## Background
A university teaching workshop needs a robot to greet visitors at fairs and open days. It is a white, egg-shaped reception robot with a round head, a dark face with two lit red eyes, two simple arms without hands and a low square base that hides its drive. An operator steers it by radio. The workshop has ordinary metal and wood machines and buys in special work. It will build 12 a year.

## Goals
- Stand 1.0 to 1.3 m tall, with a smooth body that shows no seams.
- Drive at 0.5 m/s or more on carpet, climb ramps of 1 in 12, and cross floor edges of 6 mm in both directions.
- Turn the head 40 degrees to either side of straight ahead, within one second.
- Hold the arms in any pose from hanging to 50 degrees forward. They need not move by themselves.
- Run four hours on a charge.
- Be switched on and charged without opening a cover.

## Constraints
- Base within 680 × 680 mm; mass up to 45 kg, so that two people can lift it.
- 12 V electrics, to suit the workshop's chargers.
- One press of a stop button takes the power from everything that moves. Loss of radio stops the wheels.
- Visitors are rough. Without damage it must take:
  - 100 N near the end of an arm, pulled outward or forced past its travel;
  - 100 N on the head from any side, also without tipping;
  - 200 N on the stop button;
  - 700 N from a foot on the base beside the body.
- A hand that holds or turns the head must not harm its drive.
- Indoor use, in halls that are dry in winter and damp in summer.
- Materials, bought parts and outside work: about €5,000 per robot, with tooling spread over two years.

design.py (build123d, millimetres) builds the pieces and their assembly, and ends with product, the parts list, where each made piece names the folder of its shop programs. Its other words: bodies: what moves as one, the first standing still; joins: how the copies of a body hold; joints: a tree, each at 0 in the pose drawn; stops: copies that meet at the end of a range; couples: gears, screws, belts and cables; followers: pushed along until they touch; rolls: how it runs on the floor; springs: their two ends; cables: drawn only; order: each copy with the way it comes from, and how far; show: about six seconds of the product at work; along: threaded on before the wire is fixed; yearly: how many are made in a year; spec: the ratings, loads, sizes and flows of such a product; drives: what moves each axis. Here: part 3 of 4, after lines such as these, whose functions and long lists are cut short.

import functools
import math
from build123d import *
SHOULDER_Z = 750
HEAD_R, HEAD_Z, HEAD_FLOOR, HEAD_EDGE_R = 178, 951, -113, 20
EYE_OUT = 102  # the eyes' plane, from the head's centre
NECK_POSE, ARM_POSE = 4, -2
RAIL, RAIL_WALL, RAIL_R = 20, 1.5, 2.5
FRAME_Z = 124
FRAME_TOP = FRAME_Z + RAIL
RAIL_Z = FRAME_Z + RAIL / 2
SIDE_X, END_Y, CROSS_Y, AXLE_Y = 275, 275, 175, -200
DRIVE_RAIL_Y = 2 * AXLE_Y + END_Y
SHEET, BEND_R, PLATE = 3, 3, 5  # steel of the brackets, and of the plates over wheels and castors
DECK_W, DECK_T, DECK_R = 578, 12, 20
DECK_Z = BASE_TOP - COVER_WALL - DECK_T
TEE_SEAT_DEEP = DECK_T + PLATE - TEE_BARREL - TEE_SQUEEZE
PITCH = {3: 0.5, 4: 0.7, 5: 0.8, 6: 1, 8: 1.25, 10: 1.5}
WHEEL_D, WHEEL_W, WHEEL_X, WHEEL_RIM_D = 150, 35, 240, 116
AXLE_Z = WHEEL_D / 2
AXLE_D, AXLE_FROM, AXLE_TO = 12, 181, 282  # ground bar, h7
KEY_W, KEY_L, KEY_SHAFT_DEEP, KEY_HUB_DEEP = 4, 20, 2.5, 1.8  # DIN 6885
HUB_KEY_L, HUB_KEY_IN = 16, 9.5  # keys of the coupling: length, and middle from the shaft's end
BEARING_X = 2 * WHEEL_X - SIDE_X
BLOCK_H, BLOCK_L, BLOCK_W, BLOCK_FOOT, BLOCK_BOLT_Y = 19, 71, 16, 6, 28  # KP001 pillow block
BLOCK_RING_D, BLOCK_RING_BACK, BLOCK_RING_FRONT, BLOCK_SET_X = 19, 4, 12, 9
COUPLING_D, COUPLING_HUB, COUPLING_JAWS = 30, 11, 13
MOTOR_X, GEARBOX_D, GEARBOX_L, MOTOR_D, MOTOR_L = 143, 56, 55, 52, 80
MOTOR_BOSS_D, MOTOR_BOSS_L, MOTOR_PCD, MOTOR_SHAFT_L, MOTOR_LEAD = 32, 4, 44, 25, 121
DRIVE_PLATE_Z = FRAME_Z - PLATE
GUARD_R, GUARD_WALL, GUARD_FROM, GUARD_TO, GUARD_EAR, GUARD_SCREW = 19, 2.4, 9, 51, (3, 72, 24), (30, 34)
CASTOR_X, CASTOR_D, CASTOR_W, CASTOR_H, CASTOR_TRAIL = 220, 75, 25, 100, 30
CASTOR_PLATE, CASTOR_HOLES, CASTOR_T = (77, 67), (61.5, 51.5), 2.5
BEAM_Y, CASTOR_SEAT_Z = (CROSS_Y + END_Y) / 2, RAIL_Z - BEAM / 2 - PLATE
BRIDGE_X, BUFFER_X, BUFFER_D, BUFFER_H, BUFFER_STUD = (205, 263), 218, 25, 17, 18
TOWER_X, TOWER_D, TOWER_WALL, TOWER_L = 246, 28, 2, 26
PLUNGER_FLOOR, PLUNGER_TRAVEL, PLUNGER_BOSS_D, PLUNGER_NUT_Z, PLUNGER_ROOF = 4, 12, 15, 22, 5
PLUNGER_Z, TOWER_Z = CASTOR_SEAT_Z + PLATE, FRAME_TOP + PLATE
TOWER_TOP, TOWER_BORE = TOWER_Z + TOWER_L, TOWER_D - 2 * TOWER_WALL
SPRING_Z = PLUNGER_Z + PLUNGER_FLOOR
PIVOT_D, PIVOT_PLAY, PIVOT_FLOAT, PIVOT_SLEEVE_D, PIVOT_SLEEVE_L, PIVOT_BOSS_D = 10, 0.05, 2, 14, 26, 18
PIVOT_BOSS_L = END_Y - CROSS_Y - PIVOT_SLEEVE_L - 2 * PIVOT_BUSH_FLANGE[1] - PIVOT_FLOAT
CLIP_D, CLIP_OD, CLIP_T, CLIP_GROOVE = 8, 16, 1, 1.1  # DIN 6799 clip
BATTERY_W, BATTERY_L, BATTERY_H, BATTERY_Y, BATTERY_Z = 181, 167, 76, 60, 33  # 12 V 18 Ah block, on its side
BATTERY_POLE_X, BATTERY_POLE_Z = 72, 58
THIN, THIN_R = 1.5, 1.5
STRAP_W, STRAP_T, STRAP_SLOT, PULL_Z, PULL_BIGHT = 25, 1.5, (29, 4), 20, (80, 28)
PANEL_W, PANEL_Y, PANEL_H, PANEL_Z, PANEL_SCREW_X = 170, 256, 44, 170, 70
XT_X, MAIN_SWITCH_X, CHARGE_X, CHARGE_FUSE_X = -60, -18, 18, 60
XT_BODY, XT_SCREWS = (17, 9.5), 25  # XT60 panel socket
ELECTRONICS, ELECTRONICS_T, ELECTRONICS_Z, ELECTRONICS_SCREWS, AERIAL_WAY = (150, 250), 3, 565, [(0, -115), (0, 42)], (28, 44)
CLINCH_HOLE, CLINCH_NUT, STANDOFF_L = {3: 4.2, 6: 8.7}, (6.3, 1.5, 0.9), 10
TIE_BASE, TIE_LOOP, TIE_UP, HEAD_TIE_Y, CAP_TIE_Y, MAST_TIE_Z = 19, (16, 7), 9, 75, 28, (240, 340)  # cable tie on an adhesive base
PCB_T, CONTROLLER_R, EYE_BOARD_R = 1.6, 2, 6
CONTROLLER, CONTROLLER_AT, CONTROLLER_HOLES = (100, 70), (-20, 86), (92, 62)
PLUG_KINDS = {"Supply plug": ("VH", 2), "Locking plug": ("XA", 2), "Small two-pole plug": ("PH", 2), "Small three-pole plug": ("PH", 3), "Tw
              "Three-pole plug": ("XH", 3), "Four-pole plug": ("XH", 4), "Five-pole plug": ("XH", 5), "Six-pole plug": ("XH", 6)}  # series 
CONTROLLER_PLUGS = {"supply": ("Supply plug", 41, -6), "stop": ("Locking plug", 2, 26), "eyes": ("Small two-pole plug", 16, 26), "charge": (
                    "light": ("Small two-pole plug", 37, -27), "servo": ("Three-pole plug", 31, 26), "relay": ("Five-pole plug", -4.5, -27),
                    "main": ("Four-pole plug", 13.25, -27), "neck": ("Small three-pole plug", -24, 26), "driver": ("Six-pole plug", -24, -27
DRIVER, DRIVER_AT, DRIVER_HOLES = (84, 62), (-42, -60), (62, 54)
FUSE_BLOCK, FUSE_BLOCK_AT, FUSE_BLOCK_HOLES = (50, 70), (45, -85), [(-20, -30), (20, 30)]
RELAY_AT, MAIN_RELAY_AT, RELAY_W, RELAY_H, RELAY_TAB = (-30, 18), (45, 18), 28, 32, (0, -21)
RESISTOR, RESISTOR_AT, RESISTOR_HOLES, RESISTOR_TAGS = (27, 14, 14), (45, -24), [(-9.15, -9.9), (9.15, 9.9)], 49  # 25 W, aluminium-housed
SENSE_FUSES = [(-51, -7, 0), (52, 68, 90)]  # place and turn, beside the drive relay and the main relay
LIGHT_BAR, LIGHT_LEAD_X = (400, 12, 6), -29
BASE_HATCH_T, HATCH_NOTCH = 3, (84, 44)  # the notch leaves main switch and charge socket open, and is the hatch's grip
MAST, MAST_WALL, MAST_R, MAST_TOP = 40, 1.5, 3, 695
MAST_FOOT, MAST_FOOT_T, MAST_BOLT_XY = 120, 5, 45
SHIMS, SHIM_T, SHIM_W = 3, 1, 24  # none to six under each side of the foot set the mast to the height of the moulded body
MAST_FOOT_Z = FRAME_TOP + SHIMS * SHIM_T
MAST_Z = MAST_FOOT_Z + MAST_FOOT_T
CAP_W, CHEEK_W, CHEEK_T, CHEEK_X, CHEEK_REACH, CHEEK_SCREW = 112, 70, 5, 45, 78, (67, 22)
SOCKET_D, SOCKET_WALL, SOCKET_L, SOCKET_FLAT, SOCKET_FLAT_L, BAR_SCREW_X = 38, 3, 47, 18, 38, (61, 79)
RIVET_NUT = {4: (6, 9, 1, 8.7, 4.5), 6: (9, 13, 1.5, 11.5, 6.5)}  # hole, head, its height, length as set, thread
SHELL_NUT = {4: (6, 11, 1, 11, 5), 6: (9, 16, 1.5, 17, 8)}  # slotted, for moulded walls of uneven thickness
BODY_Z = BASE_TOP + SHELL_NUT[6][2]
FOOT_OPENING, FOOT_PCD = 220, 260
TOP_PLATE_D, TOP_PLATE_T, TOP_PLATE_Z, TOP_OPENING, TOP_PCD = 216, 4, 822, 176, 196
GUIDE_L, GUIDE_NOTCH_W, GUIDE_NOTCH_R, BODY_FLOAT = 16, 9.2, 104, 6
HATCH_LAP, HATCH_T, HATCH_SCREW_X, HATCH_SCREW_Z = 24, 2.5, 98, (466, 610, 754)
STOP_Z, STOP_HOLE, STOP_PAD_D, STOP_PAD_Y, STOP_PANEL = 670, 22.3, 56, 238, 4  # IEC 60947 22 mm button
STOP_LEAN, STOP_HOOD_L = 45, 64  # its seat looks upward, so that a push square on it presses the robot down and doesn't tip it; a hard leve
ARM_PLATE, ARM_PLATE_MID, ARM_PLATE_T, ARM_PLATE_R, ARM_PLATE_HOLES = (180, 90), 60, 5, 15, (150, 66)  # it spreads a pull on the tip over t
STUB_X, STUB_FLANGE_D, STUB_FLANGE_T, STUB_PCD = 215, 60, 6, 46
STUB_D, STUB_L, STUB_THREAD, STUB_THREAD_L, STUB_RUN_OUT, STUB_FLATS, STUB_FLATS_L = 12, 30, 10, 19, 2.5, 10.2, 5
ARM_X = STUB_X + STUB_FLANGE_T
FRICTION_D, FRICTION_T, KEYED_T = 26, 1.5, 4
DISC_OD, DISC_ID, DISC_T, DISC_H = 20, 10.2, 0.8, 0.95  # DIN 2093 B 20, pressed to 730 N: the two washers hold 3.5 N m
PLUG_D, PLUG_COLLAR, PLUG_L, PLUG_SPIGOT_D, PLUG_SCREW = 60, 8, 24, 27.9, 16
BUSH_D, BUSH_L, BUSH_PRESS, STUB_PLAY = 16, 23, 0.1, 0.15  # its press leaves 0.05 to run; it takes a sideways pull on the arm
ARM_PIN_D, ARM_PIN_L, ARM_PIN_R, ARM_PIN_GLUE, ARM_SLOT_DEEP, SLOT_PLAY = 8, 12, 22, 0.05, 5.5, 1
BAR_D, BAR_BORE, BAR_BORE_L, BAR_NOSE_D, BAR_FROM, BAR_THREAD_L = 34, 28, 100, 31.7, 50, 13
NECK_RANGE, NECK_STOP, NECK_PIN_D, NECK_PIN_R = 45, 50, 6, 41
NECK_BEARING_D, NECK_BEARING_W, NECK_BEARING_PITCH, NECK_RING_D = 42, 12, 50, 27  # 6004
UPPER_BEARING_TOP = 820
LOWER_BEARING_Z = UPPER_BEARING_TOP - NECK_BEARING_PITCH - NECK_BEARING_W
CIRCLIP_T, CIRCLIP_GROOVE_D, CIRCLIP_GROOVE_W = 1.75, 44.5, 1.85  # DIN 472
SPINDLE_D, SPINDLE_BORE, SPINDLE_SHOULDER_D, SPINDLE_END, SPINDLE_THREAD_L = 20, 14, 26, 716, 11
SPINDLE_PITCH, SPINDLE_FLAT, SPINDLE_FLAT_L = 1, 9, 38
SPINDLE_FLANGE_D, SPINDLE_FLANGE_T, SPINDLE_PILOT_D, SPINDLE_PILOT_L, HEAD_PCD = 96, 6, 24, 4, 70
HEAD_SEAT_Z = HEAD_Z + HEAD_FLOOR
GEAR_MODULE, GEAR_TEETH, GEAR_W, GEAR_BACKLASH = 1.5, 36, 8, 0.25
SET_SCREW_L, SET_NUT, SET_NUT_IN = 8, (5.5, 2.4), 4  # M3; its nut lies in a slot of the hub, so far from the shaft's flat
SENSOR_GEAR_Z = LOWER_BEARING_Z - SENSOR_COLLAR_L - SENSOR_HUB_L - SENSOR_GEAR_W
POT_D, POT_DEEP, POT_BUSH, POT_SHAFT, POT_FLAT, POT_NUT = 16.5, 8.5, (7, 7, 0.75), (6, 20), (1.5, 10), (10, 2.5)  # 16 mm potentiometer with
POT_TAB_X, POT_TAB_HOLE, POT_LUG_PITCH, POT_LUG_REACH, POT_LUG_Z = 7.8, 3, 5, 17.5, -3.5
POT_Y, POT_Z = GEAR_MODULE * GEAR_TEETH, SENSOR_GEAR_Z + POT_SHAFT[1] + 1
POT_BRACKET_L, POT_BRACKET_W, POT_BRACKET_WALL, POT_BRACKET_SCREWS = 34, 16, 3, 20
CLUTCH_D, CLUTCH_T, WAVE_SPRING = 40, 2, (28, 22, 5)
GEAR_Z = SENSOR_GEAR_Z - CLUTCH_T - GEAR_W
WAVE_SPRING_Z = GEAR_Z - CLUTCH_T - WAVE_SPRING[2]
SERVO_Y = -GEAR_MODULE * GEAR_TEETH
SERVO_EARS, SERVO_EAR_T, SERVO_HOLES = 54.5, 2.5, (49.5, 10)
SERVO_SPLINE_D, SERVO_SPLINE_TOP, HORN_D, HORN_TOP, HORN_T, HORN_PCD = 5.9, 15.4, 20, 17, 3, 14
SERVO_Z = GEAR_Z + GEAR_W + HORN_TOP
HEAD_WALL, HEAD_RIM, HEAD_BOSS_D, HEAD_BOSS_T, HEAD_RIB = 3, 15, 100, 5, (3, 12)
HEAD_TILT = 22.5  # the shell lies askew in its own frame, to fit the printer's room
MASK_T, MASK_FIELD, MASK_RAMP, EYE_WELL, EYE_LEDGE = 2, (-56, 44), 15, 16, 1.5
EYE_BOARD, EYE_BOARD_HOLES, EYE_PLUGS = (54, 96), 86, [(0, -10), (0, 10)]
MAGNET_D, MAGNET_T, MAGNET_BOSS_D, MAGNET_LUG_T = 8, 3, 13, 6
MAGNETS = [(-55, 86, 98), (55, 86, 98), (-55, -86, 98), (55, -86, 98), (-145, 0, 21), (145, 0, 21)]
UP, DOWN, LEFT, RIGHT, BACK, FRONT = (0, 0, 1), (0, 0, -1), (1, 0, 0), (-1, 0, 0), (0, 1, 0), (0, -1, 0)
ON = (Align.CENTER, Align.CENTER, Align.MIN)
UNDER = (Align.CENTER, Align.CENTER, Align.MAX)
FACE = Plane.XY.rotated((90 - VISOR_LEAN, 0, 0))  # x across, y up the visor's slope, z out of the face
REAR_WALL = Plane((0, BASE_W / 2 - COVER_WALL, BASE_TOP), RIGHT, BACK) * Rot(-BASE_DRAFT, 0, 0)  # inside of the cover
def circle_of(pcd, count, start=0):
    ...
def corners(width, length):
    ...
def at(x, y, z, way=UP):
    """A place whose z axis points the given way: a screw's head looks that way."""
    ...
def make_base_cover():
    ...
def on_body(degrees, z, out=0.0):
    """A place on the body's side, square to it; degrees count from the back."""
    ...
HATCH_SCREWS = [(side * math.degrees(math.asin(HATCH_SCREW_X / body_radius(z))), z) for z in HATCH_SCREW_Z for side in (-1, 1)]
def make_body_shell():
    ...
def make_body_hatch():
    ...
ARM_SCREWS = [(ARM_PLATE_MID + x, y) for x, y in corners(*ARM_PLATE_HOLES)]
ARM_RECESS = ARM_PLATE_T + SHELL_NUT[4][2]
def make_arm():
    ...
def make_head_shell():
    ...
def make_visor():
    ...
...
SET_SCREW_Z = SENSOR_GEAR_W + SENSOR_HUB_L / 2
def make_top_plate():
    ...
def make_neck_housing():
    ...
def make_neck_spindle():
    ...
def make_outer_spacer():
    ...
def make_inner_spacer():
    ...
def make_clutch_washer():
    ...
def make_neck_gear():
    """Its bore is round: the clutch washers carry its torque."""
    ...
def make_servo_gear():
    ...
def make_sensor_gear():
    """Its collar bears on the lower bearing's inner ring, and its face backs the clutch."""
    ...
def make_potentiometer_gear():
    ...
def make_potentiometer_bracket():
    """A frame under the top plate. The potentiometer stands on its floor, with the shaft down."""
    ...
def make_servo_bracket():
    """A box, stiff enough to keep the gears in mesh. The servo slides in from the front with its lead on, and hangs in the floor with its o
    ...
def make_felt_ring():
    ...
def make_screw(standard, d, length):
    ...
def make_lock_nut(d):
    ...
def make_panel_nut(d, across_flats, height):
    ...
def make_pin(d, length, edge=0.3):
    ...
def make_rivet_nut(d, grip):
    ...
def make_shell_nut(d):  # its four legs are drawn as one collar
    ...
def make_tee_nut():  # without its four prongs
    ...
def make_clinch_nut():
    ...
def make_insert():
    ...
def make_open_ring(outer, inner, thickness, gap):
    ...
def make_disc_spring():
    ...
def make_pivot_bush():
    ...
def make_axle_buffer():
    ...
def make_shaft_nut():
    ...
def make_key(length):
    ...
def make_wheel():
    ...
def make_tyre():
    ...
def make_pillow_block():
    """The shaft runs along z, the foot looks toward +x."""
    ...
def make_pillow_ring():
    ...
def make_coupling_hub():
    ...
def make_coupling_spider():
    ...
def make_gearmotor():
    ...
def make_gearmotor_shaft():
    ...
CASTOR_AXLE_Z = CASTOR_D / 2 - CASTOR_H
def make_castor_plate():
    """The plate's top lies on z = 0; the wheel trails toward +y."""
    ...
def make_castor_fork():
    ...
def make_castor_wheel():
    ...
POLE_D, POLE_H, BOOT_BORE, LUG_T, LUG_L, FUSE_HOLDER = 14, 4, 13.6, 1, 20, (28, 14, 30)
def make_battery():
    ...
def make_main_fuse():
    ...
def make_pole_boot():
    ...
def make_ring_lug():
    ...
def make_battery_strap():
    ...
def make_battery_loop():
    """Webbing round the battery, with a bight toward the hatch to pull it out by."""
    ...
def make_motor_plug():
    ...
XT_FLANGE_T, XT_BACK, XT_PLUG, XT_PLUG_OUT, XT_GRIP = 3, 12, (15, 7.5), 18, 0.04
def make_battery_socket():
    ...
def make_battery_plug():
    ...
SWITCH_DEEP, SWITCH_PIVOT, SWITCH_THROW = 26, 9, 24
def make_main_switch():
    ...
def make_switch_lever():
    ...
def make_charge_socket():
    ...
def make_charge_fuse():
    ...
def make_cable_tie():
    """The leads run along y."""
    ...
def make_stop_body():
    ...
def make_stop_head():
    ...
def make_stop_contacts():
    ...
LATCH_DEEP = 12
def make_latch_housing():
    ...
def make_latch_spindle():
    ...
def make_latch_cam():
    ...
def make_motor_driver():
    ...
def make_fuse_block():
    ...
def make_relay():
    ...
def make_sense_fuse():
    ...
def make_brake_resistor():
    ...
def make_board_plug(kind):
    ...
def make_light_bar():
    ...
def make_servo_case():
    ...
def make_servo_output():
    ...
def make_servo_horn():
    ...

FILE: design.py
def make_potentiometer_body():
    """Its front plate lies on z = 0; the shaft points to +z, the lugs to -y."""
    with BuildPart() as body:
        Cylinder(POT_D / 2, POT_DEEP, align=UNDER)
        Cylinder(POT_BUSH[0] / 2, POT_BUSH[1], align=ON)
        with Locations((0, 0, POT_LUG_Z)):
            Box(3 * POT_LUG_PITCH - 1, POT_LUG_REACH - 5, 1.4, align=(Align.CENTER, Align.MAX, Align.MIN))
            with GridLocations(POT_LUG_PITCH, 0, 3, 1):
                Box(2.2, POT_LUG_REACH, 0.5, align=(Align.CENTER, Align.MAX, Align.CENTER))
        with Locations((POT_TAB_X, 0, 0.5)):  # locating tab
            Box(0.9, 2.4, 2)
        with Locations((0, 0, POT_BUSH[1])):
            Hole(POT_SHAFT[0] / 2 + 0.05, POT_BUSH[1] + 1.5)
    return body.part


def make_potentiometer_shaft():
    d, length = POT_SHAFT
    with BuildPart() as shaft:
        with Locations((0, 0, -1.4)):
            add(make_pin(d, length + 1.4, 0.5))
        with Locations((POT_FLAT[0], 0, length)):
            Box(d, d, POT_FLAT[1], align=(Align.MIN, Align.CENTER, Align.MAX), mode=Mode.SUBTRACT)
    return shaft.part


# ======== Places ========
def row(places, z, way=UP):
    return [at(x, y, z, way) for x, y in places]


def both(*places):
    """Places on the left side, and the same on the right."""
    return [side * place for side in (Rot(0, 0, 0), Rot(0, 0, 180)) for place in places]


def drives(*places):
    """Places in the left drive, from the middle of the axle, and the same in the right one."""
    return [Pos(0, AXLE_Y, 0) * place for place in both(*places)]


def each(places, *offsets):
    return [place * offset for place in places for offset in offsets]


def lift(z):
    return Pos(0, 0, z)


def on_axle(x):
    return Location(Plane((x, 0, AXLE_Z), UP, LEFT))


def on_rear(x, y, z, x_dir=LEFT):
    return Location(Plane((x, y, z), x_dir, BACK))


FLIP, ACROSS = Rot(180, 0, 0), Rot(0, 0, 90)
WASHER_T, M6_WASHER_T, THICK_WASHER_T = 1, 1.6, 3

BLOCKS = [on_axle(BEARING_X), on_axle(SIDE_X) * FLIP]
AXLE_HUB = on_axle(AXLE_FROM + COUPLING_HUB) * FLIP
MOTOR_HUB = on_axle(AXLE_FROM - COUPLING_JAWS - COUPLING_HUB)
KEY_Z = AXLE_Z + AXLE_D / 2 - KEY_SHAFT_DEEP
HUB_KEYS = [Pos(x, 0, KEY_Z) for x in (AXLE_FROM + HUB_KEY_IN, MOTOR_X + MOTOR_SHAFT_L - HUB_KEY_IN)]
HUB_SCREW = at(KEY_Z - AXLE_Z + KEY_W + 6, 0, COUPLING_HUB / 2, LEFT)
MOTORS = [place * Rot(0, 0, turn) for place, turn in zip(drives(on_axle(MOTOR_X)), (180, 0))]  # both leads leave to the rear
MOTOR_LEAD_X = MOTOR_X - MOTOR_LEAD
MOTOR_PLUGS = [Pos(side * MOTOR_LEAD_X, DRIVE_RAIL_Y + RAIL / 2, RAIL_Z) for side in (1, -1)]

CASTORS = [Pos(side * CASTOR_X, BEAM_Y, CASTOR_H) for side in (1, -1)]
CASTOR_BOLTS = corners(*CASTOR_HOLES)
BRIDGES = [Pos(0, BEAM_Y, 0) * place for place in both(lift(FRAME_TOP))]
BUFFERS = each(BRIDGES, Pos(BUFFER_X, 0, 0))
TOWERS = [(side * TOWER_X, BEAM_Y) for side in (1, -1)]
PIVOT = Location(Plane((0, END_Y + PIVOT_SLEEVE_L / 2, RAIL_Z), DOWN, FRONT))
PIVOT_BUSHES = [at(0, BEAM_Y + side * PIVOT_BOSS_L / 2, RAIL_Z, (0, side, 0)) for side in (-1, 1)]

BATTERY_POLE_Y, POLE_Z = BATTERY_Y + BATTERY_L + POLE_H, BATTERY_Z + BATTERY_POLE_Z
PLUS_LUG = on_rear(BATTERY_POLE_X, BATTERY_POLE_Y, POLE_Z, RIGHT)
MINUS_LUG = on_rear(-BATTERY_POLE_X, BATTERY_POLE_Y, POLE_Z)
MAIN_FUSE = PLUS_LUG * Pos(LUG_L + 4 + FUSE_HOLDER[0] / 2, 0, -POLE_H)
XT_SOCKET = on_rear(XT_X, PANEL_Y + THIN, PANEL_Z)
MAIN_SWITCH = on_rear(MAIN_SWITCH_X, PANEL_Y + THIN, PANEL_Z)
CHARGE_SOCKET = on_rear(CHARGE_X, PANEL_Y, PANEL_Z)
CHARGE_FUSE = on_rear(CHARGE_FUSE_X, PANEL_Y + THIN, PANEL_Z)
PANEL_SCREWS = [(x, END_Y) for x, _, _ in PANEL_NUTS]
XT_BOLTS = [XT_SOCKET * Pos(side * XT_SCREWS / 2, 0, 0) for side in (-1, 1)]
MAST_NUT_PLACES = [on_rear(x, y, MAST_Z + z) for x, y, z in MAST_NUTS]
ELECTRONICS_FACE = on_rear(0, MAST / 2 + RIVET_NUT[6][2] + ELECTRONICS_T, ELECTRONICS_Z, RIGHT)  # x across and y up, as seen from the hatch
CONTROLLER_PLACE = ELECTRONICS_FACE * Pos(*CONTROLLER_AT, BOARD_SEAT)
LIGHT_PLACE = Location(Plane((0, -END_Y - RAIL / 2, RAIL_Z), LEFT, FRONT))

LATCH_PLACES = [REAR_WALL * Pos(x, y, BASE_HATCH_T) * Rot(0, 0, 0 if x > 0 else 180) for x, y in LATCHES]
STOP_BUTTON = on_rear(0, STOP_PAD_Y, STOP_Z) * Rot(STOP_LEAN, 0, 0)

SHOULDERS = both(Location(Plane((STUB_X, 0, SHOULDER_Z), DOWN, RIGHT)))
ARMS = [shoulder * Rot(0, 0, side * ARM_POSE) for shoulder, side in zip(SHOULDERS, (1, -1))]
SCREWS_BACK = [Rot(0, 0, 0), Rot(0, 0, 180)]  # on both sides the bar's screws look at the hatch

SOCKETS = [place * turn for place, turn in zip(both(Location(Plane((CHEEK_X, 0, SHOULDER_Z), UP, LEFT))), SCREWS_BACK)]
KEYED_Z = 2 * FRICTION_T + PLUG_L
DISC_Z = KEYED_Z + KEYED_T
DISCS = [lift(DISC_Z), lift(DISC_Z + 2 * DISC_H) * FLIP, lift(DISC_Z + 2 * DISC_H)]
PLUG_SCREWS = [at(x * BAR_D / 2, y * BAR_D / 2, FRICTION_T + PLUG_SCREW, (x, y, 0)) for x, y, _ in PLUG_WAYS]

NECK = Rot(0, 0, NECK_POSE)
HEAD = lift(HEAD_Z) * NECK
FACE_PLACE = HEAD * FACE.location
BEARING_ZS = (LOWER_BEARING_Z, LOWER_BEARING_Z + NECK_BEARING_PITCH)
SERVO = Pos(0, SERVO_Y, SERVO_Z) * FLIP
SERVO_TURN, POT_TURN = (Pos(0, y, 0) * Rot(0, 0, 180 / GEAR_TEETH - NECK_POSE) for y in (SERVO_Y, POT_Y))
SERVO_OUTPUT = SERVO_TURN * lift(SERVO_Z) * FLIP
POT = Pos(0, POT_Y, POT_Z) * FLIP
SET_FLATS = [turn * Location(Plane((flat, 0, SENSOR_GEAR_Z + SET_SCREW_Z), UP, LEFT)) for turn, flat in ((NECK, SPINDLE_FLAT), (POT_TURN, POT_FLAT[0]))]
EYE_BOARDS = [FACE_PLACE * Pos(x, y, EYE_OUT - MASK_T - EYE_WELL - PCB_T) for x, y in EYES]
EYE_SOCKETS = each(EYE_BOARDS, *[Pos(*place) * FLIP for place in EYE_PLUGS])
HEAD_TIE = HEAD * Pos(0, HEAD_TIE_Y, HEAD_FLOOR + HEAD_WALL)
MAST_TIE_TURNS = (0, 90, 180)  # on its back, right side and front
TIES = {"Drive rail-1": [Pos(LIGHT_LEAD_X, DRIVE_RAIL_Y, FRAME_TOP)],
        "Mast tube-1": [Rot(0, 0, turn) * on_rear(0, MAST / 2, z) for turn in MAST_TIE_TURNS for z in MAST_TIE_Z],
        "Mast cap-1": [Pos(0, CAP_TIE_Y, CHEEK_Z)],
        "Head shell-1": [HEAD_TIE]}


def board_plugs(kind):
    return [CONTROLLER_PLACE * Pos(x, y, PCB_T) for its_kind, x, y in CONTROLLER_PLUGS.values() if its_kind == kind]


if __name__ == "__main__":
    side_rail, drive_rail, mast_rail, tapped_sleeve, mast_sleeve = make_side_rail(), make_drive_rail(), make_mast_rail(), make_tapped_sleeve(), make_mast_sleeve()
    cover_post, post_cap, bridge_plate, pivot_sleeve, drive_plate = make_cover_post(), make_post_cap(), make_bridge_plate(), make_pivot_sleeve(), make_drive_plate()
    axle, wheel_key, wheel, tyre, wheel_spacer = make_axle(), make_key(KEY_L), make_wheel(), make_tyre(), make_wheel_spacer()
    pillow_block, pillow_ring, bearing_packer = make_pillow_block(), make_pillow_ring(), make_bearing_packer()
    coupling_hub, coupling_spider, hub_key, coupling_guard = make_coupling_hub(), make_coupling_spider(), make_key(HUB_KEY_L), make_coupling_guard()
    gearmotor, gearmotor_shaft, motor_bracket, motor_plug = make_gearmotor(), make_gearmotor_shaft(), make_motor_bracket(), make_motor_plug()
    castor_plate, castor_fork, castor_wheel, castor_spacer = make_castor_plate(), make_castor_fork(), make_castor_wheel(), make_castor_spacer()
    castor_seat, pivot_bush, axle_buffer = make_castor_seat(), make_pivot_bush(), make_axle_buffer()
    deck_lug, spring_tower, axle_spring, spring_plunger = make_deck_lug(), make_spring_tower(), make_axle_spring(), make_spring_plunger()
    ring_lug, tee_nut, thick_washer = make_ring_lug(), make_tee_nut(), tube(17, 6.4, THICK_WASHER_T)
    pole_boot, cable_tie, m12_nut = make_pole_boot(), make_cable_tie(), make_panel_nut(12, 14, 2.5)
    large_washer, spring_washer = tube(18, 6.4, M6_WASHER_T), make_open_ring(11.8, 6.1, M6_WASHER_T, 0.6)
    standoff, clinch_nut, relay, sense_fuse = tube(CLINCH_HOLE[3], 3, STANDOFF_L), make_clinch_nut(), make_relay(), make_sense_fuse()
    plugs = {kind: make_board_plug(kind) for kind in PLUG_KINDS}
    latch_housing, latch_spindle, latch_cam, latch_nut = make_latch_housing(), make_latch_spindle(), make_latch_cam(), make_panel_nut(19, 22, 3)
    mast_shim, mast_cheek, shoulder_socket = make_mast_shim(), make_mast_cheek(), make_shoulder_socket()
    arm, arm_plate, stub_shaft, shoulder_plug, shoulder_bush = make_arm(), make_arm_plate(), make_stub_shaft(), make_shoulder_plug(), make_shoulder_bush()
    shoulder_bar, friction_washer, keyed_washer, disc_spring = make_shoulder_bar(), make_friction_washer(), make_keyed_washer(), make_disc_spring()
    arm_pin, insert, washer, magnet = make_pin(ARM_PIN_D, ARM_PIN_L), make_insert(), tube(10, 5.3, WASHER_T), make_pin(MAGNET_D, MAGNET_T, 0.1)
    outer_ring, inner_ring = tube(NECK_BEARING_D, NECK_RING_D, NECK_BEARING_W), tube(NECK_RING_D, SPINDLE_D, NECK_BEARING_W)
    guide_pin, clutch_washer, set_nut = tube(CLINCH_HOLE[6], 6, GUIDE_L), make_clutch_washer(), make_panel_nut(3, *SET_NUT)
    eye_diffuser, eye_board = make_eye_diffuser(), make_eye_board()
    assembly = Compound(children=[
        make_base_cover(),  # Base cover-1
        make_body_shell(),  # Body shell-1
        make_body_hatch(),  # Body hatch-1
        *[place * lift(STUB_X - ARM_X) * FLIP * arm for place in ARMS],  # Arm
        HEAD * Rot(-HEAD_TILT, 0, 0) * make_head_shell(),  # Head shell-1
        HEAD * make_visor(),  # Visor-1
        HEAD * make_face_mask(),  # Face mask-1
        *[FACE_PLACE * Pos(x, y, EYE_OUT - MASK_T) * eye_diffuser for x, y in EYES],  # Eye diffuser

        *[Pos(side * SIDE_X, 0, RAIL_Z) * ACROSS * side_rail for side in (1, -1)],  # Side rail
        *[Pos(0, y, RAIL_Z) * drive_rail for y in (DRIVE_RAIL_Y, -END_Y)],  # Drive rail
        Pos(0, CROSS_Y, RAIL_Z) * make_cross_rail(),  # Cross rail-1
        Pos(0, END_Y, RAIL_Z) * make_end_rail(),  # End rail-1
        *[Pos(side * MAST_BOLT_XY, MAST_RAIL_Y, RAIL_Z) * ACROSS * mast_rail for side in (1, -1)],  # Mast rail
        *[place * tapped_sleeve for place in drives(*row(DRIVE_SCREWS, FRAME_Z)) + row(TRAY_BOLTS, FRAME_Z)],  # Tapped sleeve
        *[place * mast_sleeve for place in row(MAST_BOLTS, FRAME_Z)],  # Mast sleeve
        *[on_rear(0, y - PIVOT_SLEEVE_L / 2, RAIL_Z) * pivot_sleeve for y in (CROSS_Y, END_Y)],  # Pivot sleeve
        *[place * cover_post for place in row(POSTS + SIDE_POSTS, FRAME_TOP)],  # Cover post
        *[Pos(x, y, POST_TOP) * Rot(0, 0, 180 * (y > 0)) * deck_lug for x, y in POSTS],  # Deck lug
        *[place * post_cap for place in row(SIDE_POSTS, POST_TOP) + row(TOWERS, TOWER_TOP)],  # Post cap
        *[place * bridge_plate for place in BRIDGES],  # Bridge plate
        *[place * spring_tower for place in row(TOWERS, TOWER_Z)],  # Spring tower

        *[place * drive_plate for place in drives(lift(DRIVE_PLATE_Z))],  # Drive plate
        *[place * make_screw("ISO4762", 6, 20) for place in drives(*row(DRIVE_SCREWS, DRIVE_PLATE_Z, DOWN))],  # Drive screw
        *[place * axle for place in drives(on_axle(AXLE_FROM))],  # Axle
        *[place * wheel_key for place in drives(Pos(WHEEL_X, 0, KEY_Z))],  # Wheel key
        *[place * wheel for place in drives(on_axle(WHEEL_X))],  # Wheel
        *[place * tyre for place in drives(on_axle(WHEEL_X))],  # Tyre
        *[place * wheel_spacer for place in drives(*each(BLOCKS, lift(BLOCK_RING_FRONT)))],  # Wheel spacer
        *[place * pillow_block for place in drives(*BLOCKS)],  # Pillow block
        *[place * pillow_ring for place in drives(*BLOCKS)],  # Pillow block ring
        *[place * make_screw("ISO4026", 4, 4) for place in drives(*each(BLOCKS, at(-AXLE_D / 2 - 4, 0, BLOCK_SET_X, RIGHT)))],  # Ring screw
        *[place * bearing_packer for place in drives(*[Pos(x, 0, DRIVE_PLATE_Z - PACKER_H / 2) * ACROSS for x in (BEARING_X, SIDE_X)])],  # Bearing packer
        *[place * make_screw("ISO10642", 6, 45) for place in drives(*row(BLOCK_BOLTS, FRAME_Z))],  # Block bolt
        *[place * make_lock_nut(6) for place in drives(*row(BLOCK_BOLTS, AXLE_Z + BLOCK_H - BLOCK_FOOT, DOWN))],  # Block nut
        *[place * coupling_hub for place in drives(AXLE_HUB, MOTOR_HUB)],  # Coupling hub
        *[place * coupling_spider for place in drives(MOTOR_HUB * lift(COUPLING_HUB + 0.5))],  # Coupling spider
        *[place * hub_key for place in drives(*HUB_KEYS)],  # Hub key
        *[place * HUB_SCREW * make_screw("ISO4026", 4, 6) for place in drives(AXLE_HUB, MOTOR_HUB)],  # Hub screw
        *[place * gearmotor for place in MOTORS],  # Gearmotor
        *[place * gearmotor_shaft for place in drives(on_axle(MOTOR_X))],  # Gearmotor shaft
        *[place * motor_bracket for place in drives(on_axle(MOTOR_X))],  # Motor bracket
        *[place * make_screw("ISO4762", 5, 10) for place in drives(*each([on_axle(MOTOR_X)], *row(circle_of(MOTOR_PCD, 4, 45), SHEET)))],  # Motor screw
        *[place * make_screw("ISO4762", 6, 20) for place in drives(*row(BRACKET_BOLTS, DRIVE_PLATE_Z - SHEET, DOWN))],  # Bracket bolt
        *[place * make_lock_nut(6) for place in drives(*row(BRACKET_BOLTS, FRAME_Z))],  # Bracket nut
        *[place * coupling_guard for place in drives(on_axle(MOTOR_X))],  # Coupling guard
        *[place * make_screw("ISO7380", 3, 6) for place in drives(*[on_axle(MOTOR_X) * at(x - GUARD_EAR[0], y, z, RIGHT) for x, y, z in GUARD_SCREWS])],  # Guard screw
        *[place * motor_plug for place in MOTOR_PLUGS],  # Motor plug

        Pos(0, BEAM_Y, RAIL_Z) * make_axle_beam(),  # Axle beam-1
        on_rear(0, BEAM_Y - PIVOT_BOSS_L / 2, RAIL_Z) * make_pivot_boss(),  # Pivot boss-1
        *[place * pivot_bush for place in PIVOT_BUSHES],  # Pivot bush
        *[place * lift(CASTOR_SEAT_Z - CASTOR_H) * castor_seat for place in CASTORS],  # Castor seat
        *[place * castor_plate for place in CASTORS],  # Castor plate
        *[place * castor_fork for place in CASTORS],  # Castor fork
        *[place * at(0, CASTOR_TRAIL, CASTOR_AXLE_Z, LEFT) * castor_wheel for place in CASTORS],  # Castor wheel
        *[place * castor_spacer for place in each(CASTORS, *row(CASTOR_BOLTS, 0))],  # Castor spacer
        *[place * make_screw("ISO4017", 8, 35) for place in each(CASTORS, *row(CASTOR_BOLTS, CASTOR_SEAT_Z + PLATE - CASTOR_H))],  # Rear castor bolt
        *[place * make_lock_nut(8) for place in each(CASTORS, *row(CASTOR_BOLTS, -CASTOR_T, DOWN))],  # Castor nut
        *[place * axle_buffer for place in BUFFERS],  # Axle buffer
        *[place * lift(PLATE) * make_lock_nut(6) for place in BUFFERS],  # Buffer nut
        *[place * axle_spring for place in row(TOWERS, SPRING_Z)],  # Axle spring
        *[place * spring_plunger for place in row(TOWERS, PLUNGER_Z)],  # Spring plunger
        *[place * make_lock_nut(6) for place in row(TOWERS, PLUNGER_Z + PLUNGER_NUT_Z, DOWN)],  # Plunger nut
        *[place * make_screw("ISO4762", 6, 50) for place in row(TOWERS, TOWER_TOP + PLATE)],  # Plunger screw
        PIVOT * make_pivot_pin(),  # Pivot pin-1
        PIVOT * lift(PIVOT_GROOVE) * make_open_ring(CLIP_OD, CLIP_D, CLIP_T, 7),  # Pivot clip-1

        lift(BATTERY_Z) * make_battery_tray(),  # Battery tray-1
        *[place * make_screw("ISO4762", 6, 16) for place in row(TRAY_BOLTS, FRAME_Z - THIN, DOWN)],  # Tray bolt
        Pos(0, BATTERY_Y, BATTERY_Z) * make_battery(),  # Battery-1
        Pos(0, BATTERY_Y, BATTERY_Z) * make_battery_strap(),  # Battery strap-1
        Pos(0, BATTERY_Y, BATTERY_Z + PULL_Z) * make_battery_loop(),  # Battery loop-1
        MAIN_FUSE * make_main_fuse(),  # Main fuse-1
        *[place * ring_lug for place in (PLUS_LUG, MINUS_LUG)],  # Ring lug
        *[place * lift(LUG_T) * make_screw("ISO7380", 5, 8) for place in (PLUS_LUG, MINUS_LUG)],  # Pole screw
        *[place * pole_boot for place in (PLUS_LUG, MINUS_LUG)],  # Pole boot
        on_rear(0, PANEL_Y, PANEL_FOOT_Z, UP) * make_switch_panel(),  # Switch panel-1
        *[place * make_rivet_nut(4, RAIL_WALL) for place in row(PANEL_SCREWS, FRAME_TOP)],  # Panel rivet nut
        *[place * make_screw("ISO7380", 4, 12) for place in row(PANEL_SCREWS, PANEL_FOOT_Z + THIN)],  # Panel screw
        XT_SOCKET * make_battery_socket(),  # Battery socket-1
        XT_SOCKET * make_battery_plug(),  # Battery plug-1
        *[place * lift(XT_FLANGE_T) * make_screw("ISO7380", 3, 10) for place in XT_BOLTS],  # Socket screw
        *[place * lift(-THIN) * FLIP * make_lock_nut(3) for place in XT_BOLTS],  # Socket nut
        MAIN_SWITCH * make_main_switch(),  # Main switch-1
        MAIN_SWITCH * lift(SWITCH_PIVOT) * Rot(0, SWITCH_THROW / 2, 0) * make_switch_lever(),  # Main switch lever-1
        MAIN_SWITCH * m12_nut,  # Main switch nut-1
        CHARGE_FUSE * make_charge_fuse(),  # Charge fuse-1
        CHARGE_FUSE * lift(-THIN) * FLIP * m12_nut,  # Charge fuse nut-1
        CHARGE_SOCKET * make_charge_socket(),  # Charge socket-1
        CHARGE_SOCKET * lift(THIN) * make_panel_nut(16, 19, 3),  # Charge socket nut-1

        ELECTRONICS_FACE * lift(-ELECTRONICS_T) * make_electronics_panel(),  # Electronics panel-1
        *[place * make_rivet_nut(6, MAST_WALL) for place in MAST_NUT_PLACES],  # Mast rivet nut
        *[ELECTRONICS_FACE * place * make_screw("ISO7380", 6, 16) for place in row(ELECTRONICS_SCREWS, 0)],  # Electronics screw
        *[ELECTRONICS_FACE * place * standoff for place in row(STANDOFFS, -ELECTRONICS_T)],  # Board standoff
        *[ELECTRONICS_FACE * place * clinch_nut for place in row(UNIT_NUTS, -ELECTRONICS_T, DOWN)],  # Clinch nut
        CONTROLLER_PLACE * make_controller_board(),  # Controller board-1
        *[place * plugs["Supply plug"] for place in board_plugs("Supply plug")],  # Supply plug
        *[place * plugs["Locking plug"] for place in board_plugs("Locking plug")],  # Locking plug
        *[place * plugs["Small two-pole plug"] for place in board_plugs("Small two-pole plug")],  # Small two-pole plug
        *[place * plugs["Small three-pole plug"] for place in board_plugs("Small three-pole plug")],  # Small three-pole plug
        *[place * plugs["Two-pole plug"] for place in board_plugs("Two-pole plug")],  # Two-pole plug
        *[place * plugs["Three-pole plug"] for place in board_plugs("Three-pole plug")],  # Three-pole plug
        *[place * plugs["Four-pole plug"] for place in board_plugs("Four-pole plug")],  # Four-pole plug
        *[place * plugs["Five-pole plug"] for place in board_plugs("Five-pole plug")],  # Five-pole plug
        *[place * plugs["Six-pole plug"] for place in board_plugs("Six-pole plug")],  # Six-pole plug
        ELECTRONICS_FACE * Pos(*DRIVER_AT, BOARD_SEAT) * Rot(0, 0, -90) * make_motor_driver(),  # Motor driver-1
        ELECTRONICS_FACE * Pos(*FUSE_BLOCK_AT) * make_fuse_block(),  # Fuse block-1
        ELECTRONICS_FACE * Pos(*RELAY_AT) * Rot(0, 0, -90) * relay,  # Drive relay-1
        ELECTRONICS_FACE * Pos(*MAIN_RELAY_AT) * ACROSS * relay,  # Main relay-1
        *[ELECTRONICS_FACE * Pos(x, y) * Rot(0, 0, turn) * sense_fuse for x, y, turn in SENSE_FUSES],  # Sense fuse
        ELECTRONICS_FACE * Pos(*RESISTOR_AT) * make_brake_resistor(),  # Brake resistor-1
        *[ELECTRONICS_FACE * place * make_screw("ISO7380", 3, 8) for places, grip in [(STANDOFFS, BOARD_SEAT + PCB_T), *UNIT_SCREWS] for place in row(places, grip)],  # Board screw
        LIGHT_PLACE * make_light_bar(),  # Underlight-1
        *[place * cable_tie for places in TIES.values() for place in places],  # Cable tie

        *[Pos(side * MAST_BOLT_XY, 0, FRAME_TOP + k * SHIM_T) * mast_shim for k in range(SHIMS) for side in (1, -1)],  # Mast shim
        lift(MAST_FOOT_Z) * make_mast_foot(),  # Mast foot-1
        lift(MAST_Z) * make_mast_tube(),  # Mast tube-1
        lift(MAST_TOP) * make_mast_cap(),  # Mast cap-1
        *[place * mast_cheek for place in both(Location(Plane((CHEEK_X, 0, CHEEK_Z), UP, LEFT)))],  # Mast cheek
        *[place * shoulder_socket for place in SOCKETS],  # Shoulder socket
        *[place * make_screw("ISO4762", 8, 45) for place in row(MAST_BOLTS, MAST_Z)],  # Mast bolt
        *[place * make_lock_nut(8) for place in row(MAST_BOLTS, FRAME_Z, DOWN)],  # Mast nut

        lift(DECK_Z) * make_deck(),  # Deck-1
        *[place * tee_nut for place in row(DECK_SCREWS, DECK_Z + DECK_T - TEE_SEAT_DEEP)],  # Tee nut
        *[place * thick_washer for place in row(DECK_SCREWS, POST_TOP, DOWN)],  # Cover washer
        *[place * spring_washer for place in row(DECK_SCREWS, POST_TOP - THICK_WASHER_T, DOWN)],  # Cover lock washer
        *[place * make_screw("ISO4762", 6, 16) for place in row(DECK_SCREWS, POST_TOP - THICK_WASHER_T - M6_WASHER_T, DOWN)],  # Cover screw
        REAR_WALL * lift(-BASE_HATCH_T) * make_hatch_frame(),  # Hatch frame-1
        REAR_WALL * make_base_hatch(),  # Base hatch-1
        *[place * latch_housing for place in LATCH_PLACES],  # Latch housing
        *[place * latch_spindle for place in LATCH_PLACES],  # Latch spindle
        *[place * lift(-BASE_HATCH_T) * FLIP * latch_nut for place in LATCH_PLACES],  # Latch nut
        *[place * latch_cam for place in LATCH_PLACES],  # Latch cam
        *[place * lift(-LATCH_DEEP - 2.1) * FLIP * make_screw("ISO7380", 5, 8) for place in LATCH_PLACES],  # Cam screw
        *[place * make_shell_nut(6) for place in row(circle_of(FOOT_PCD, 6), BODY_Z, DOWN)],  # Foot rivet nut
        *[place * large_washer for place in row(circle_of(FOOT_PCD, 6), DECK_Z, DOWN)],  # Foot washer
        *[place * make_screw("ISO7380", 6, 35) for place in row(circle_of(FOOT_PCD, 6), DECK_Z - M6_WASHER_T, DOWN)],  # Foot screw
        *[on_body(*place) * make_shell_nut(4) for place in HATCH_SCREWS],  # Hatch rivet nut
        *[on_body(*place, SHELL_NUT[4][2] + HATCH_T) * make_screw("ISO7380", 4, 16) for place in HATCH_SCREWS],  # Hatch screw
        STOP_BUTTON * make_stop_body(),  # Stop button body-1
        STOP_BUTTON * make_stop_head(),  # Stop button head-1
        STOP_BUTTON * lift(-STOP_PANEL) * FLIP * tube(29, 22, 6),  # Stop button nut-1
        STOP_BUTTON * make_stop_contacts(),  # Stop button contacts-1

        *[place * make_shell_nut(4) for place in each(ARMS, *row(ARM_SCREWS, -STUB_FLANGE_T - ARM_RECESS))],  # Arm rivet nut
        *[place * lift(-STUB_FLANGE_T - ARM_PLATE_T) * arm_plate for place in ARMS],  # Arm plate
        *[place * make_screw("ISO10642", 4, 16) for place in each(ARMS, *row(ARM_SCREWS, -STUB_FLANGE_T))],  # Arm screw
        *[place * stub_shaft for place in ARMS],  # Stub shaft
        *[place * make_screw("ISO10642", 5, 10) for place in each(ARMS, *row(STUB_SCREWS, -STUB_FLANGE_T - ARM_PLATE_T, DOWN))],  # Stub screw
        *[place * Pos(*pin, -STUB_FLANGE_T) * arm_pin for place, pin in zip(ARMS, ARM_PINS)],  # Arm stop pin
        *[place * friction_washer for place in each(SHOULDERS, lift(0), lift(FRICTION_T + PLUG_L))],  # Friction washer
        *[place * lift(FRICTION_T) * shoulder_plug for place in SHOULDERS],  # Shoulder plug
        *[place * lift(FRICTION_T + (PLUG_L - BUSH_L) / 2) * shoulder_bush for place in SHOULDERS],  # Shoulder bush
        *[place * lift(KEYED_Z) * keyed_washer for place in ARMS],  # Keyed washer
        *[place * disc_spring for place in each(ARMS, *DISCS)],  # Disc spring
        *[place * lift(DISC_Z + len(DISCS) * DISC_H) * make_lock_nut(STUB_THREAD) for place in ARMS],  # Friction nut

        *[place * lift(FRICTION_T + PLUG_COLLAR) * turn * shoulder_bar for place, turn in zip(SHOULDERS, SCREWS_BACK)],  # Shoulder bar
        *[place * make_screw("ISO7380", 4, 8) for place in each(SHOULDERS, *PLUG_SCREWS)],  # Plug screw
        *[place * make_screw("ISO4762", 6, 12) for place in each(SOCKETS, *[at(0, -SOCKET_FLAT, z, FRONT) for z in SOCKET_SCREWS])],  # Bar screw

        lift(TOP_PLATE_Z) * make_top_plate(),  # Top plate-1
        *[place * make_screw("ISO7380", 5, 10) for place in row(CHEEK_SCREWS, HOUSING_TOP)],  # Cheek screw
        *[place * guide_pin for place in row(circle_of(TOP_PCD, 4, 45), HOUSING_TOP, DOWN)],  # Guide pin
        lift(TOP_PLATE_Z) * make_neck_housing(),  # Neck housing-1
        *[place * make_screw("ISO7380", 5, 12) for place in row(HOUSING_SCREWS, HOUSING_TOP)],  # Housing screw
        *[lift(z) * outer_ring for z in BEARING_ZS],  # Neck bearing outer ring
        *[lift(z) * inner_ring for z in BEARING_ZS],  # Neck bearing inner ring
        lift(LOWER_BEARING_Z + NECK_BEARING_W) * make_outer_spacer(),  # Outer spacer-1
        lift(LOWER_BEARING_Z + NECK_BEARING_W) * make_inner_spacer(),  # Inner spacer-1
        lift(UPPER_BEARING_TOP) * make_open_ring(CIRCLIP_GROOVE_D, CIRCLIP_GROOVE_D - 8.2, CIRCLIP_T, 7.1),  # Neck circlip-1
        NECK * lift(HEAD_SEAT_Z) * make_neck_spindle(),  # Neck spindle-1
        NECK * Pos(0, NECK_PIN_R, TOP_PLATE_Z) * make_pin(NECK_PIN_D, HEAD_SEAT_Z - TOP_PLATE_Z),  # Neck stop pin-1
        NECK * lift(GEAR_Z) * make_neck_gear(),  # Neck gear-1
        NECK * lift(SENSOR_GEAR_Z) * make_sensor_gear(),  # Sensor gear-1
        *[NECK * lift(z) * clutch_washer for z in (GEAR_Z + GEAR_W, GEAR_Z - CLUTCH_T)],  # Clutch washer
        NECK * lift(WAVE_SPRING_Z) * tube(*WAVE_SPRING),  # Clutch spring-1
        NECK * lift(WAVE_SPRING_Z) * FLIP * make_shaft_nut(),  # Spindle nut-1
        Pos(0, SERVO_Y, SERVO_Z) * make_servo_bracket(),  # Servo bracket-1
        *[place * insert for place in row(BRACKET_INSERTS, TOP_PLATE_Z)],  # Bracket insert
        *[place * make_screw("ISO7380", 4, 10) for place in row(BRACKET_INSERTS, HOUSING_TOP)],  # Insert screw
        SERVO * make_servo_case(),  # Servo case-1
        SERVO_OUTPUT * make_servo_output(),  # Servo output-1
        SERVO_OUTPUT * make_servo_horn(),  # Servo horn-1
        SERVO_OUTPUT * lift(HORN_TOP) * make_screw("ISO4762", 3, 6),  # Horn screw-1
        *[SERVO * place * make_screw("TAPPING", 2.9, 9.5) for place in row(SERVO_SCREWS, SERVO_EAR_T)],  # Servo screw
        SERVO_TURN * lift(GEAR_Z) * make_servo_gear(),  # Servo gear-1
        *[SERVO_TURN * place * make_screw("ISO4762", 3, 12) for place in row(circle_of(HORN_PCD, 4), GEAR_Z, DOWN)],  # Gear screw
        Pos(0, POT_Y, POT_Z) * make_potentiometer_bracket(),  # Potentiometer bracket-1
        POT * make_potentiometer_body(),  # Potentiometer body-1
        POT_TURN * lift(POT_Z) * FLIP * make_potentiometer_shaft(),  # Potentiometer shaft-1
        POT * lift(POT_BRACKET_WALL) * make_panel_nut(POT_BUSH[0], *POT_NUT),  # Potentiometer nut-1
        POT_TURN * lift(SENSOR_GEAR_Z) * make_potentiometer_gear(),  # Potentiometer gear-1
        *[place * lift(SET_NUT_IN) * set_nut for place in SET_FLATS],  # Set nut
        *[place * lift(SET_SCREW_L) * make_screw("ISO4026", 3, SET_SCREW_L) for place in SET_FLATS],  # Set screw
        lift(HOUSING_TOP) * make_felt_ring(),  # Felt ring-1

        *[NECK * place * washer for place in row(circle_of(HEAD_PCD, 4, 45), HEAD_SEAT_Z + HEAD_BOSS_T)],  # Head washer
        *[NECK * place * make_screw("ISO4762", 5, 12) for place in row(circle_of(HEAD_PCD, 4, 45), HEAD_SEAT_Z + HEAD_BOSS_T + WASHER_T)],  # Head screw
        *[FACE_PLACE * Pos(x, y, out - MAGNET_T) * magnet for x, y, out in MAGNETS],  # Head magnet
        *[FACE_PLACE * Pos(*place) * magnet for place in MAGNETS],  # Mask magnet
        *[place * eye_board for place in EYE_BOARDS],  # Eye board
        *[place * make_screw("TAPPING", 2.9, 9.5) for place in each(EYE_BOARDS, *[at(0, side * EYE_BOARD_HOLES / 2, 0, DOWN) for side in (-1, 1)])],  # Eye screw
        *[place * plugs["Two-pole plug"] for place in EYE_SOCKETS],  # Eye plug
    ])


# ======== Product ========
def made(folder, material, finish, **more):
    return {"folder": folder, "material": material, "finish": finish, **more}


def bought(name, material=None, finish=None, grams=None, **more):
    return {"bought": name, **({"material": material, "finish": finish, "grams": grams} if material else {}), **more}


def thread(d, start, end, male=False, pitch=None):
    """A thread between two heights on the z axis, or between two points."""
    ends = [list(z) if isinstance(z, tuple) else [0, 0, z] for z in (start, end)]
    return {"male": male, "d": d, "pitch": pitch or PITCH[d], "from": ends[0], "to": ends[1]}


def rivet_nut(d, sizes, kind, grams):
    length, threaded = sizes[d][3:]
    return bought(f"blind rivet nut M{d}, {kind}, steel", "zinc steel", "zinc steel", grams, set=True, threads=[thread(d, threaded - length, -length)])


def named(piece, first, last=None):
    return [f"{piece}-{k}" for k in range(first, (last or first) + 1)]


def share(n, **counts):
    """The n-th set of copies of several pieces, given how many of each a set has."""
    return [copy for piece, count in counts.items() for copy in named(piece.replace("_", " "), (n - 1) * count + 1, n * count)]


def put(copies, way=UP, travel=40, **more):
    return {"put": [copies] if isinstance(copies, str) else copies, "from": [round(v, 4) for v in way], "travel": travel, **more}


def first(*copies):
    return {"put": list(copies)}


def group(name, *steps):
    return {"group": name, "steps": list(steps)}


def point(place, *offset):
    return [round(v, 3) for v in (place * Pos(*offset)).position]


def normal(place, sign=1):
    return [round(sign * v, 5) for v in Plane(place).z_dir]


def hinge(name, on, moves, where, axis, **more):
    return {"name": name, "type": "hinge", "on": on, "moves": moves, "at": list(where), "axis": list(axis), **more}


def cable(d, finish, *bends, body="frame", radius=None):
    """A lead through its corners, each rounded; it is fast to the frame, and to the given body where it ends."""
    points, radius = [Vector(*p) for p in bends], radius or 3.3 * d
    ways = [(b - a).normalized() for a, b in zip(points, points[1:])]
    through = [("frame", points[0], ways[0])]
    for corner, before, after in zip(points[1:], ways, ways[1:]):
        reach = radius * math.tan(math.radians(before.get_angle(after)) / 2)
        through += [("frame", corner - before * reach, before), ("frame", corner + after * reach, after)]
    through.append((body, points[-1], ways[-1]))
    return {"d": d, "finish": finish, "through": [[body if body == "head" and p.Z > HEAD_SEAT_Z else owner, [round(v, 2) for v in p], [round(v, 4) for v in way]]
                                                  for owner, p, way in through]}


STEEL, ALUMINIUM, COATED, BARE, WHITE = "mild steel S235", "aluminium 6061-T6", "black paint", "aluminium", "white paint"
GEARMOTOR = "planetary gear motor 56 mm, 12 V 60 W, 40:1, 76 rpm, 4 N m, shaft 12 with keyway"
CASTOR = "swivel castor 75 x 25, grey rubber, plate 77 x 67, 100 high, 60 kg"
DRIVE_WHEEL = "drive wheel 150 x 35, solid rubber tyre on aluminium, bore 12 with keyway"
PILLOW = "pillow block KP001, shaft 12, 19 high, bolts 56 apart"
SERVO_NAME = "hobby servo, standard size, metal gears, 6 V, continuous rotation, 2.5 N m, with round aluminium horn"
POT_NAME = "rotary potentiometer 16 mm, 10k linear, 300 deg, long-life conductive plastic, D shaft 20, M7"
STOP_NAME = "emergency stop button for a 22 mm hole, mushroom 40, turn to release, 1 NC 10 A"
SWITCH_NAME = "toggle switch M12, on-off, SPST, 50 A 12 V DC"
LATCH_NAME = "quarter-turn latch 19 mm, coin slot, with stops and detent"
SIDES = [(1, "left", LEFT, RIGHT), (2, "right", RIGHT, LEFT)]  # number, name, outward, inward

PIECES = {
    "Base cover": made("base_cover", "ABS", WHITE),
    "Body shell": made("body_shell", "PA6", WHITE),
    "Body hatch": made("body_hatch", "PA12", WHITE),
    "Arm": made("arm", "PA6", WHITE),
    "Head shell": made("head_shell", "PA12", WHITE),
    "Visor": made("visor", "acrylic", "#08080c clear"),
    "Face mask": made("face_mask", "PA12", "black plastic"),
    "Eye diffuser": made("eye_diffuser", "acrylic", "#ff1040 plastic"),
    "Side rail": made("side_rail", STEEL, COATED),
    "End rail": made("end_rail", STEEL, COATED),
    "Cross rail": made("cross_rail", STEEL, COATED),
    "Drive rail": made("drive_rail", STEEL, COATED),
    "Mast rail": made("mast_rail", STEEL, COATED),
    "Tapped sleeve": made("tapped_sleeve", STEEL, COATED, threads=[thread(6, 0, RAIL)]),
    "Mast sleeve": made("mast_sleeve", STEEL, COATED),
    "Cover post": made("cover_post", STEEL, COATED),
    "Post cap": made("post_cap", STEEL, COATED),
    "Deck lug": made("deck_lug", STEEL, COATED),
    "Bridge plate": made("bridge_plate", STEEL, COATED),
    "Spring tower": made("spring_tower", STEEL, COATED),
    "Axle spring": made("axle_spring", "spring steel", "spring steel"),
    "Spring plunger": made("spring_plunger", "PA12", "black plastic"),
    "Pivot sleeve": made("pivot_sleeve", STEEL, COATED),
    "Drive plate": made("drive_plate", STEEL, "zinc steel"),
    "Axle": made("axle", "steel C45", "bright steel"),
    "Wheel spacer": made("wheel_spacer", ALUMINIUM, BARE),
    "Bearing packer": made("bearing_packer", ALUMINIUM, BARE),
    "Motor bracket": made("motor_bracket", STEEL, "zinc steel"),
    "Coupling guard": made("coupling_guard", "PETG", "grey plastic"),
    "Castor spacer": made("castor_spacer", ALUMINIUM, BARE),
    "Axle beam": made("axle_beam", STEEL, COATED),
    "Pivot boss": made("pivot_boss", STEEL, COATED),
    "Castor seat": made("castor_seat", STEEL, COATED),
    "Pivot pin": made("pivot_pin", "stainless steel 303", "stainless steel"),
    "Battery tray": made("battery_tray", "galvanised steel DX51D", "zinc steel"),
    "Switch panel": made("switch_panel", "galvanised steel DX51D", "zinc steel"),
    "Electronics panel": made("electronics_panel", "aluminium 5052-H32", BARE),
    "Controller board": made("controller_board", "FR4", "green plastic"),
    "Eye board": made("eye_board", "FR4", "white plastic"),
    "Mast shim": made("mast_shim", "galvanised steel DX51D", "zinc steel"),
    "Mast foot": made("mast_foot", STEEL, COATED),
    "Mast tube": made("mast_tube", STEEL, COATED),
    "Mast cap": made("mast_cap", STEEL, COATED),
    "Mast cheek": made("mast_cheek", STEEL, COATED),
    "Shoulder socket": made("shoulder_socket", STEEL, COATED),
    "Deck": made("deck", "plywood", "plywood"),
    "Hatch frame": made("hatch_frame", "aluminium 5052-H32", BARE),
    "Base hatch": made("base_hatch", "ABS", WHITE),
    "Arm plate": made("arm_plate", "aluminium 5052-H32", WHITE),
    "Stub shaft": made("stub_shaft", "alloy steel 42CrMo4", "blackened steel", threads=[thread(STUB_THREAD, STUB_L + STUB_RUN_OUT, STUB_END, True)]),
    "Friction washer": made("friction_washer", "phenolic laminate", "brown plastic"),
    "Shoulder plug": made("shoulder_plug", ALUMINIUM, BARE),
    "Shoulder bush": made("shoulder_bush", "acetal (POM)", "white plastic"),
    "Keyed washer": made("keyed_washer", "stainless steel 304", "stainless steel"),
    "Shoulder bar": made("shoulder_bar", ALUMINIUM, BARE),
    "Top plate": made("top_plate", "aluminium 5052-H32", BARE),
    "Neck housing": made("neck_housing", ALUMINIUM, BARE),
    "Outer spacer": made("outer_spacer", ALUMINIUM, BARE),
    "Inner spacer": made("inner_spacer", ALUMINIUM, BARE),
    "Neck spindle": made("neck_spindle", ALUMINIUM, BARE,
                         threads=[thread(SPINDLE_D, SPINDLE_END - HEAD_SEAT_Z, SPINDLE_END + SPINDLE_THREAD_L - HEAD_SEAT_Z, True, SPINDLE_PITCH)]),
    "Clutch washer": made("clutch_washer", "stainless steel 304", "stainless steel"),
    "Neck gear": made("neck_gear", "PA12", "white plastic"),
    "Servo gear": made("servo_gear", "PA12", "white plastic"),
    "Servo bracket": made("servo_bracket", "PA12", "black plastic"),
    "Sensor gear": made("sensor_gear", "PA12", "white plastic"),
    "Potentiometer gear": made("potentiometer_gear", "PA12", "white plastic"),
    "Potentiometer bracket": made("potentiometer_bracket", "PA12", "black plastic"),
    "Felt ring": made("felt_ring", "felt", "dark grey felt"),

    "Gearmotor": bought(GEARMOTOR, "steel", "zinc steel", 1500, threads=[thread(5, (x, y, 0), (x, y, -10)) for x, y in circle_of(MOTOR_PCD, 4, 45)]),
    "Gearmotor shaft": bought(GEARMOTOR, "steel", "bright steel", 40),
    "Coupling hub": bought("jaw coupling hub D30, bore 12 with keyway", "aluminium", BARE, 26,
                           threads=[thread(4, (AXLE_D / 2 + KEY_HUB_DEEP, 0, COUPLING_HUB / 2), (COUPLING_D / 2, 0, COUPLING_HUB / 2))]),
    "Coupling spider": bought("jaw coupling spider D30, 98 Shore A, 12 N m", "TPU", "red plastic", 5),
    "Wheel": bought(DRIVE_WHEEL, "aluminium", BARE, 300),
    "Tyre": bought(DRIVE_WHEEL, "rubber", "black rubber", 280),
    "Wheel key": bought("parallel key DIN6885 A 4 x 4 x 20, steel C45", "steel C45", "bright steel", 2.4),
    "Hub key": bought("parallel key DIN6885 A 4 x 4 x 16, steel C45", "steel C45", "bright steel", 1.9),
    "Pillow block": bought(PILLOW, "zinc", "zinc", 65),
    "Pillow block ring": bought(PILLOW, "bearing steel 100Cr6", "bright steel", 20,
                                threads=[thread(4, (-AXLE_D / 2, 0, BLOCK_SET_X), (-BLOCK_RING_D / 2, 0, BLOCK_SET_X))]),
    "Castor plate": bought(CASTOR, "zinc steel", "zinc steel", 153),
    "Castor fork": bought(CASTOR, "zinc steel", "zinc steel", 194),
    "Castor wheel": bought(CASTOR, "rubber", "grey", 92),
    "Pivot bush": bought("flanged plain bush 10 x 12 x 15, flange 18, plastic", "filled pa6 with solid lubricant", "dark grey plastic", 0.96),
    "Axle buffer": bought("rubber stop buffer 25 x 17, one stud M6 x 18", "rubber", "black rubber", 19, threads=[thread(6, 0, BUFFER_STUD, True)]),
    "Battery": bought("sealed lead-acid battery 12 V 18 Ah, M5 terminals", "ABS", "dark grey plastic", 5500, threads=[
        thread(5, *[(side * BATTERY_POLE_X, BATTERY_L + POLE_H - deep, BATTERY_POLE_Z) for deep in (0, 12)]) for side in (-1, 1)]),
    "Battery strap": bought("hook-and-loop strap 25 x 600", "fabric", "black fabric", 20),
    "Battery loop": bought("hook-and-loop strap 25 x 900", "fabric", "black fabric", 28),
    "Main fuse": bought("in-line blade fuse holder with cap, leads 6 mm2, fuse 40 A 32 V", "PVC", "black plastic", 22),
    "Charge fuse": bought("panel fuse holder M12 for 5 x 20, fuse 3.15 A slow", "bakelite", "black plastic", 7, threads=[thread(12, -10, 0, True, 0.75)]),
    "Pole boot": bought("terminal boot for a 14 mm pole", "rubber", "black rubber", 1.5),
    "Cable tie": bought("cable tie 3.6 on a self-adhesive base 19 x 19", "PA6", "black plastic", 1.4),
    "Ring lug": bought("crimp ring lug M5, 6 mm2", "copper", "tin", 2),
    "Battery socket": bought("XT60E panel socket, 2 poles, 60 A", "PA6", "yellow plastic", 7),
    "Battery plug": bought("XT60 plug, 2 poles, 60 A", "PA6", "yellow plastic", 4),
    "Motor plug": bought("XT60 plug and socket in line, 2 poles, 60 A", "PA6", "yellow plastic", 7),
    "Main switch": bought(SWITCH_NAME, "bakelite", "black plastic", 25, threads=[thread(12, 0, 10, True, 0.75)]),
    "Main switch lever": bought(SWITCH_NAME, "brass", "chrome", 4),
    **{name: bought("panel nut M12 x 0.75", "brass", "chrome", 1.2, threads=[thread(12, 0, 2.5, pitch=0.75)]) for name in ("Main switch nut", "Charge fuse nut")},
    "Charge socket": bought("GX aviation connector, 16 mm panel socket, 3 female contacts, 125 V, 7 A", "zinc", "chrome", 10, threads=[thread(16, 0, 11.5, True, 1)]),
    "Charge socket nut": bought("panel nut M16 x 1", "brass", "chrome", 2.8, threads=[thread(16, 0, 3, pitch=1)]),
    "Supply plug": bought("JST VH header with plug, 2 poles, 10 A", "PA6", "white plastic", 1.4),
    "Locking plug": bought("JST XA header with locking plug, 2 poles, 3 A", "PA6", "white plastic", 0.5),
    "Small two-pole plug": bought("JST PH header with plug, 2 poles, 2 A", "PA6", "white plastic", 0.2),
    "Small three-pole plug": bought("JST PH header with plug, 3 poles, 2 A", "PA6", "white plastic", 0.3),
    "Two-pole plug": bought("JST XH header with plug, 2 poles, 3 A", "PA6", "white plastic", 0.4),
    "Three-pole plug": bought("JST XH header with plug, 3 poles, 3 A", "PA6", "white plastic", 0.5),
    "Four-pole plug": bought("JST XH header with plug, 4 poles, 3 A", "PA6", "white plastic", 0.6),
    "Five-pole plug": bought("JST XH header with plug, 5 poles, 3 A", "PA6", "white plastic", 0.8),
    "Six-pole plug": bought("JST XH header with plug, 6 poles, 3 A", "PA6", "white plastic", 0.9),
    "Eye plug": bought("JST XH header with plug, 2 poles, 3 A", "PA6", "white plastic", 0.4),
    "Motor driver": bought("dual brushed motor driver module, 12 V, 2 x 15 A, with current limit and heat sink", "FR4", "black plastic", 85),
    "Fuse block": bought("blade fuse block, 4 ways with minus bus, 32 V 60 A, fuses 30 A and 3 A", "PA6", "black plastic", 90),
    "Drive relay": bought("automotive change-over relay 12 V, 40 A NO, 30 A NC, with mounting tab", "PA6", "black plastic", 35),
    "Main relay": bought("automotive make relay 12 V, 40 A, with mounting tab", "PA6", "black plastic", 33),
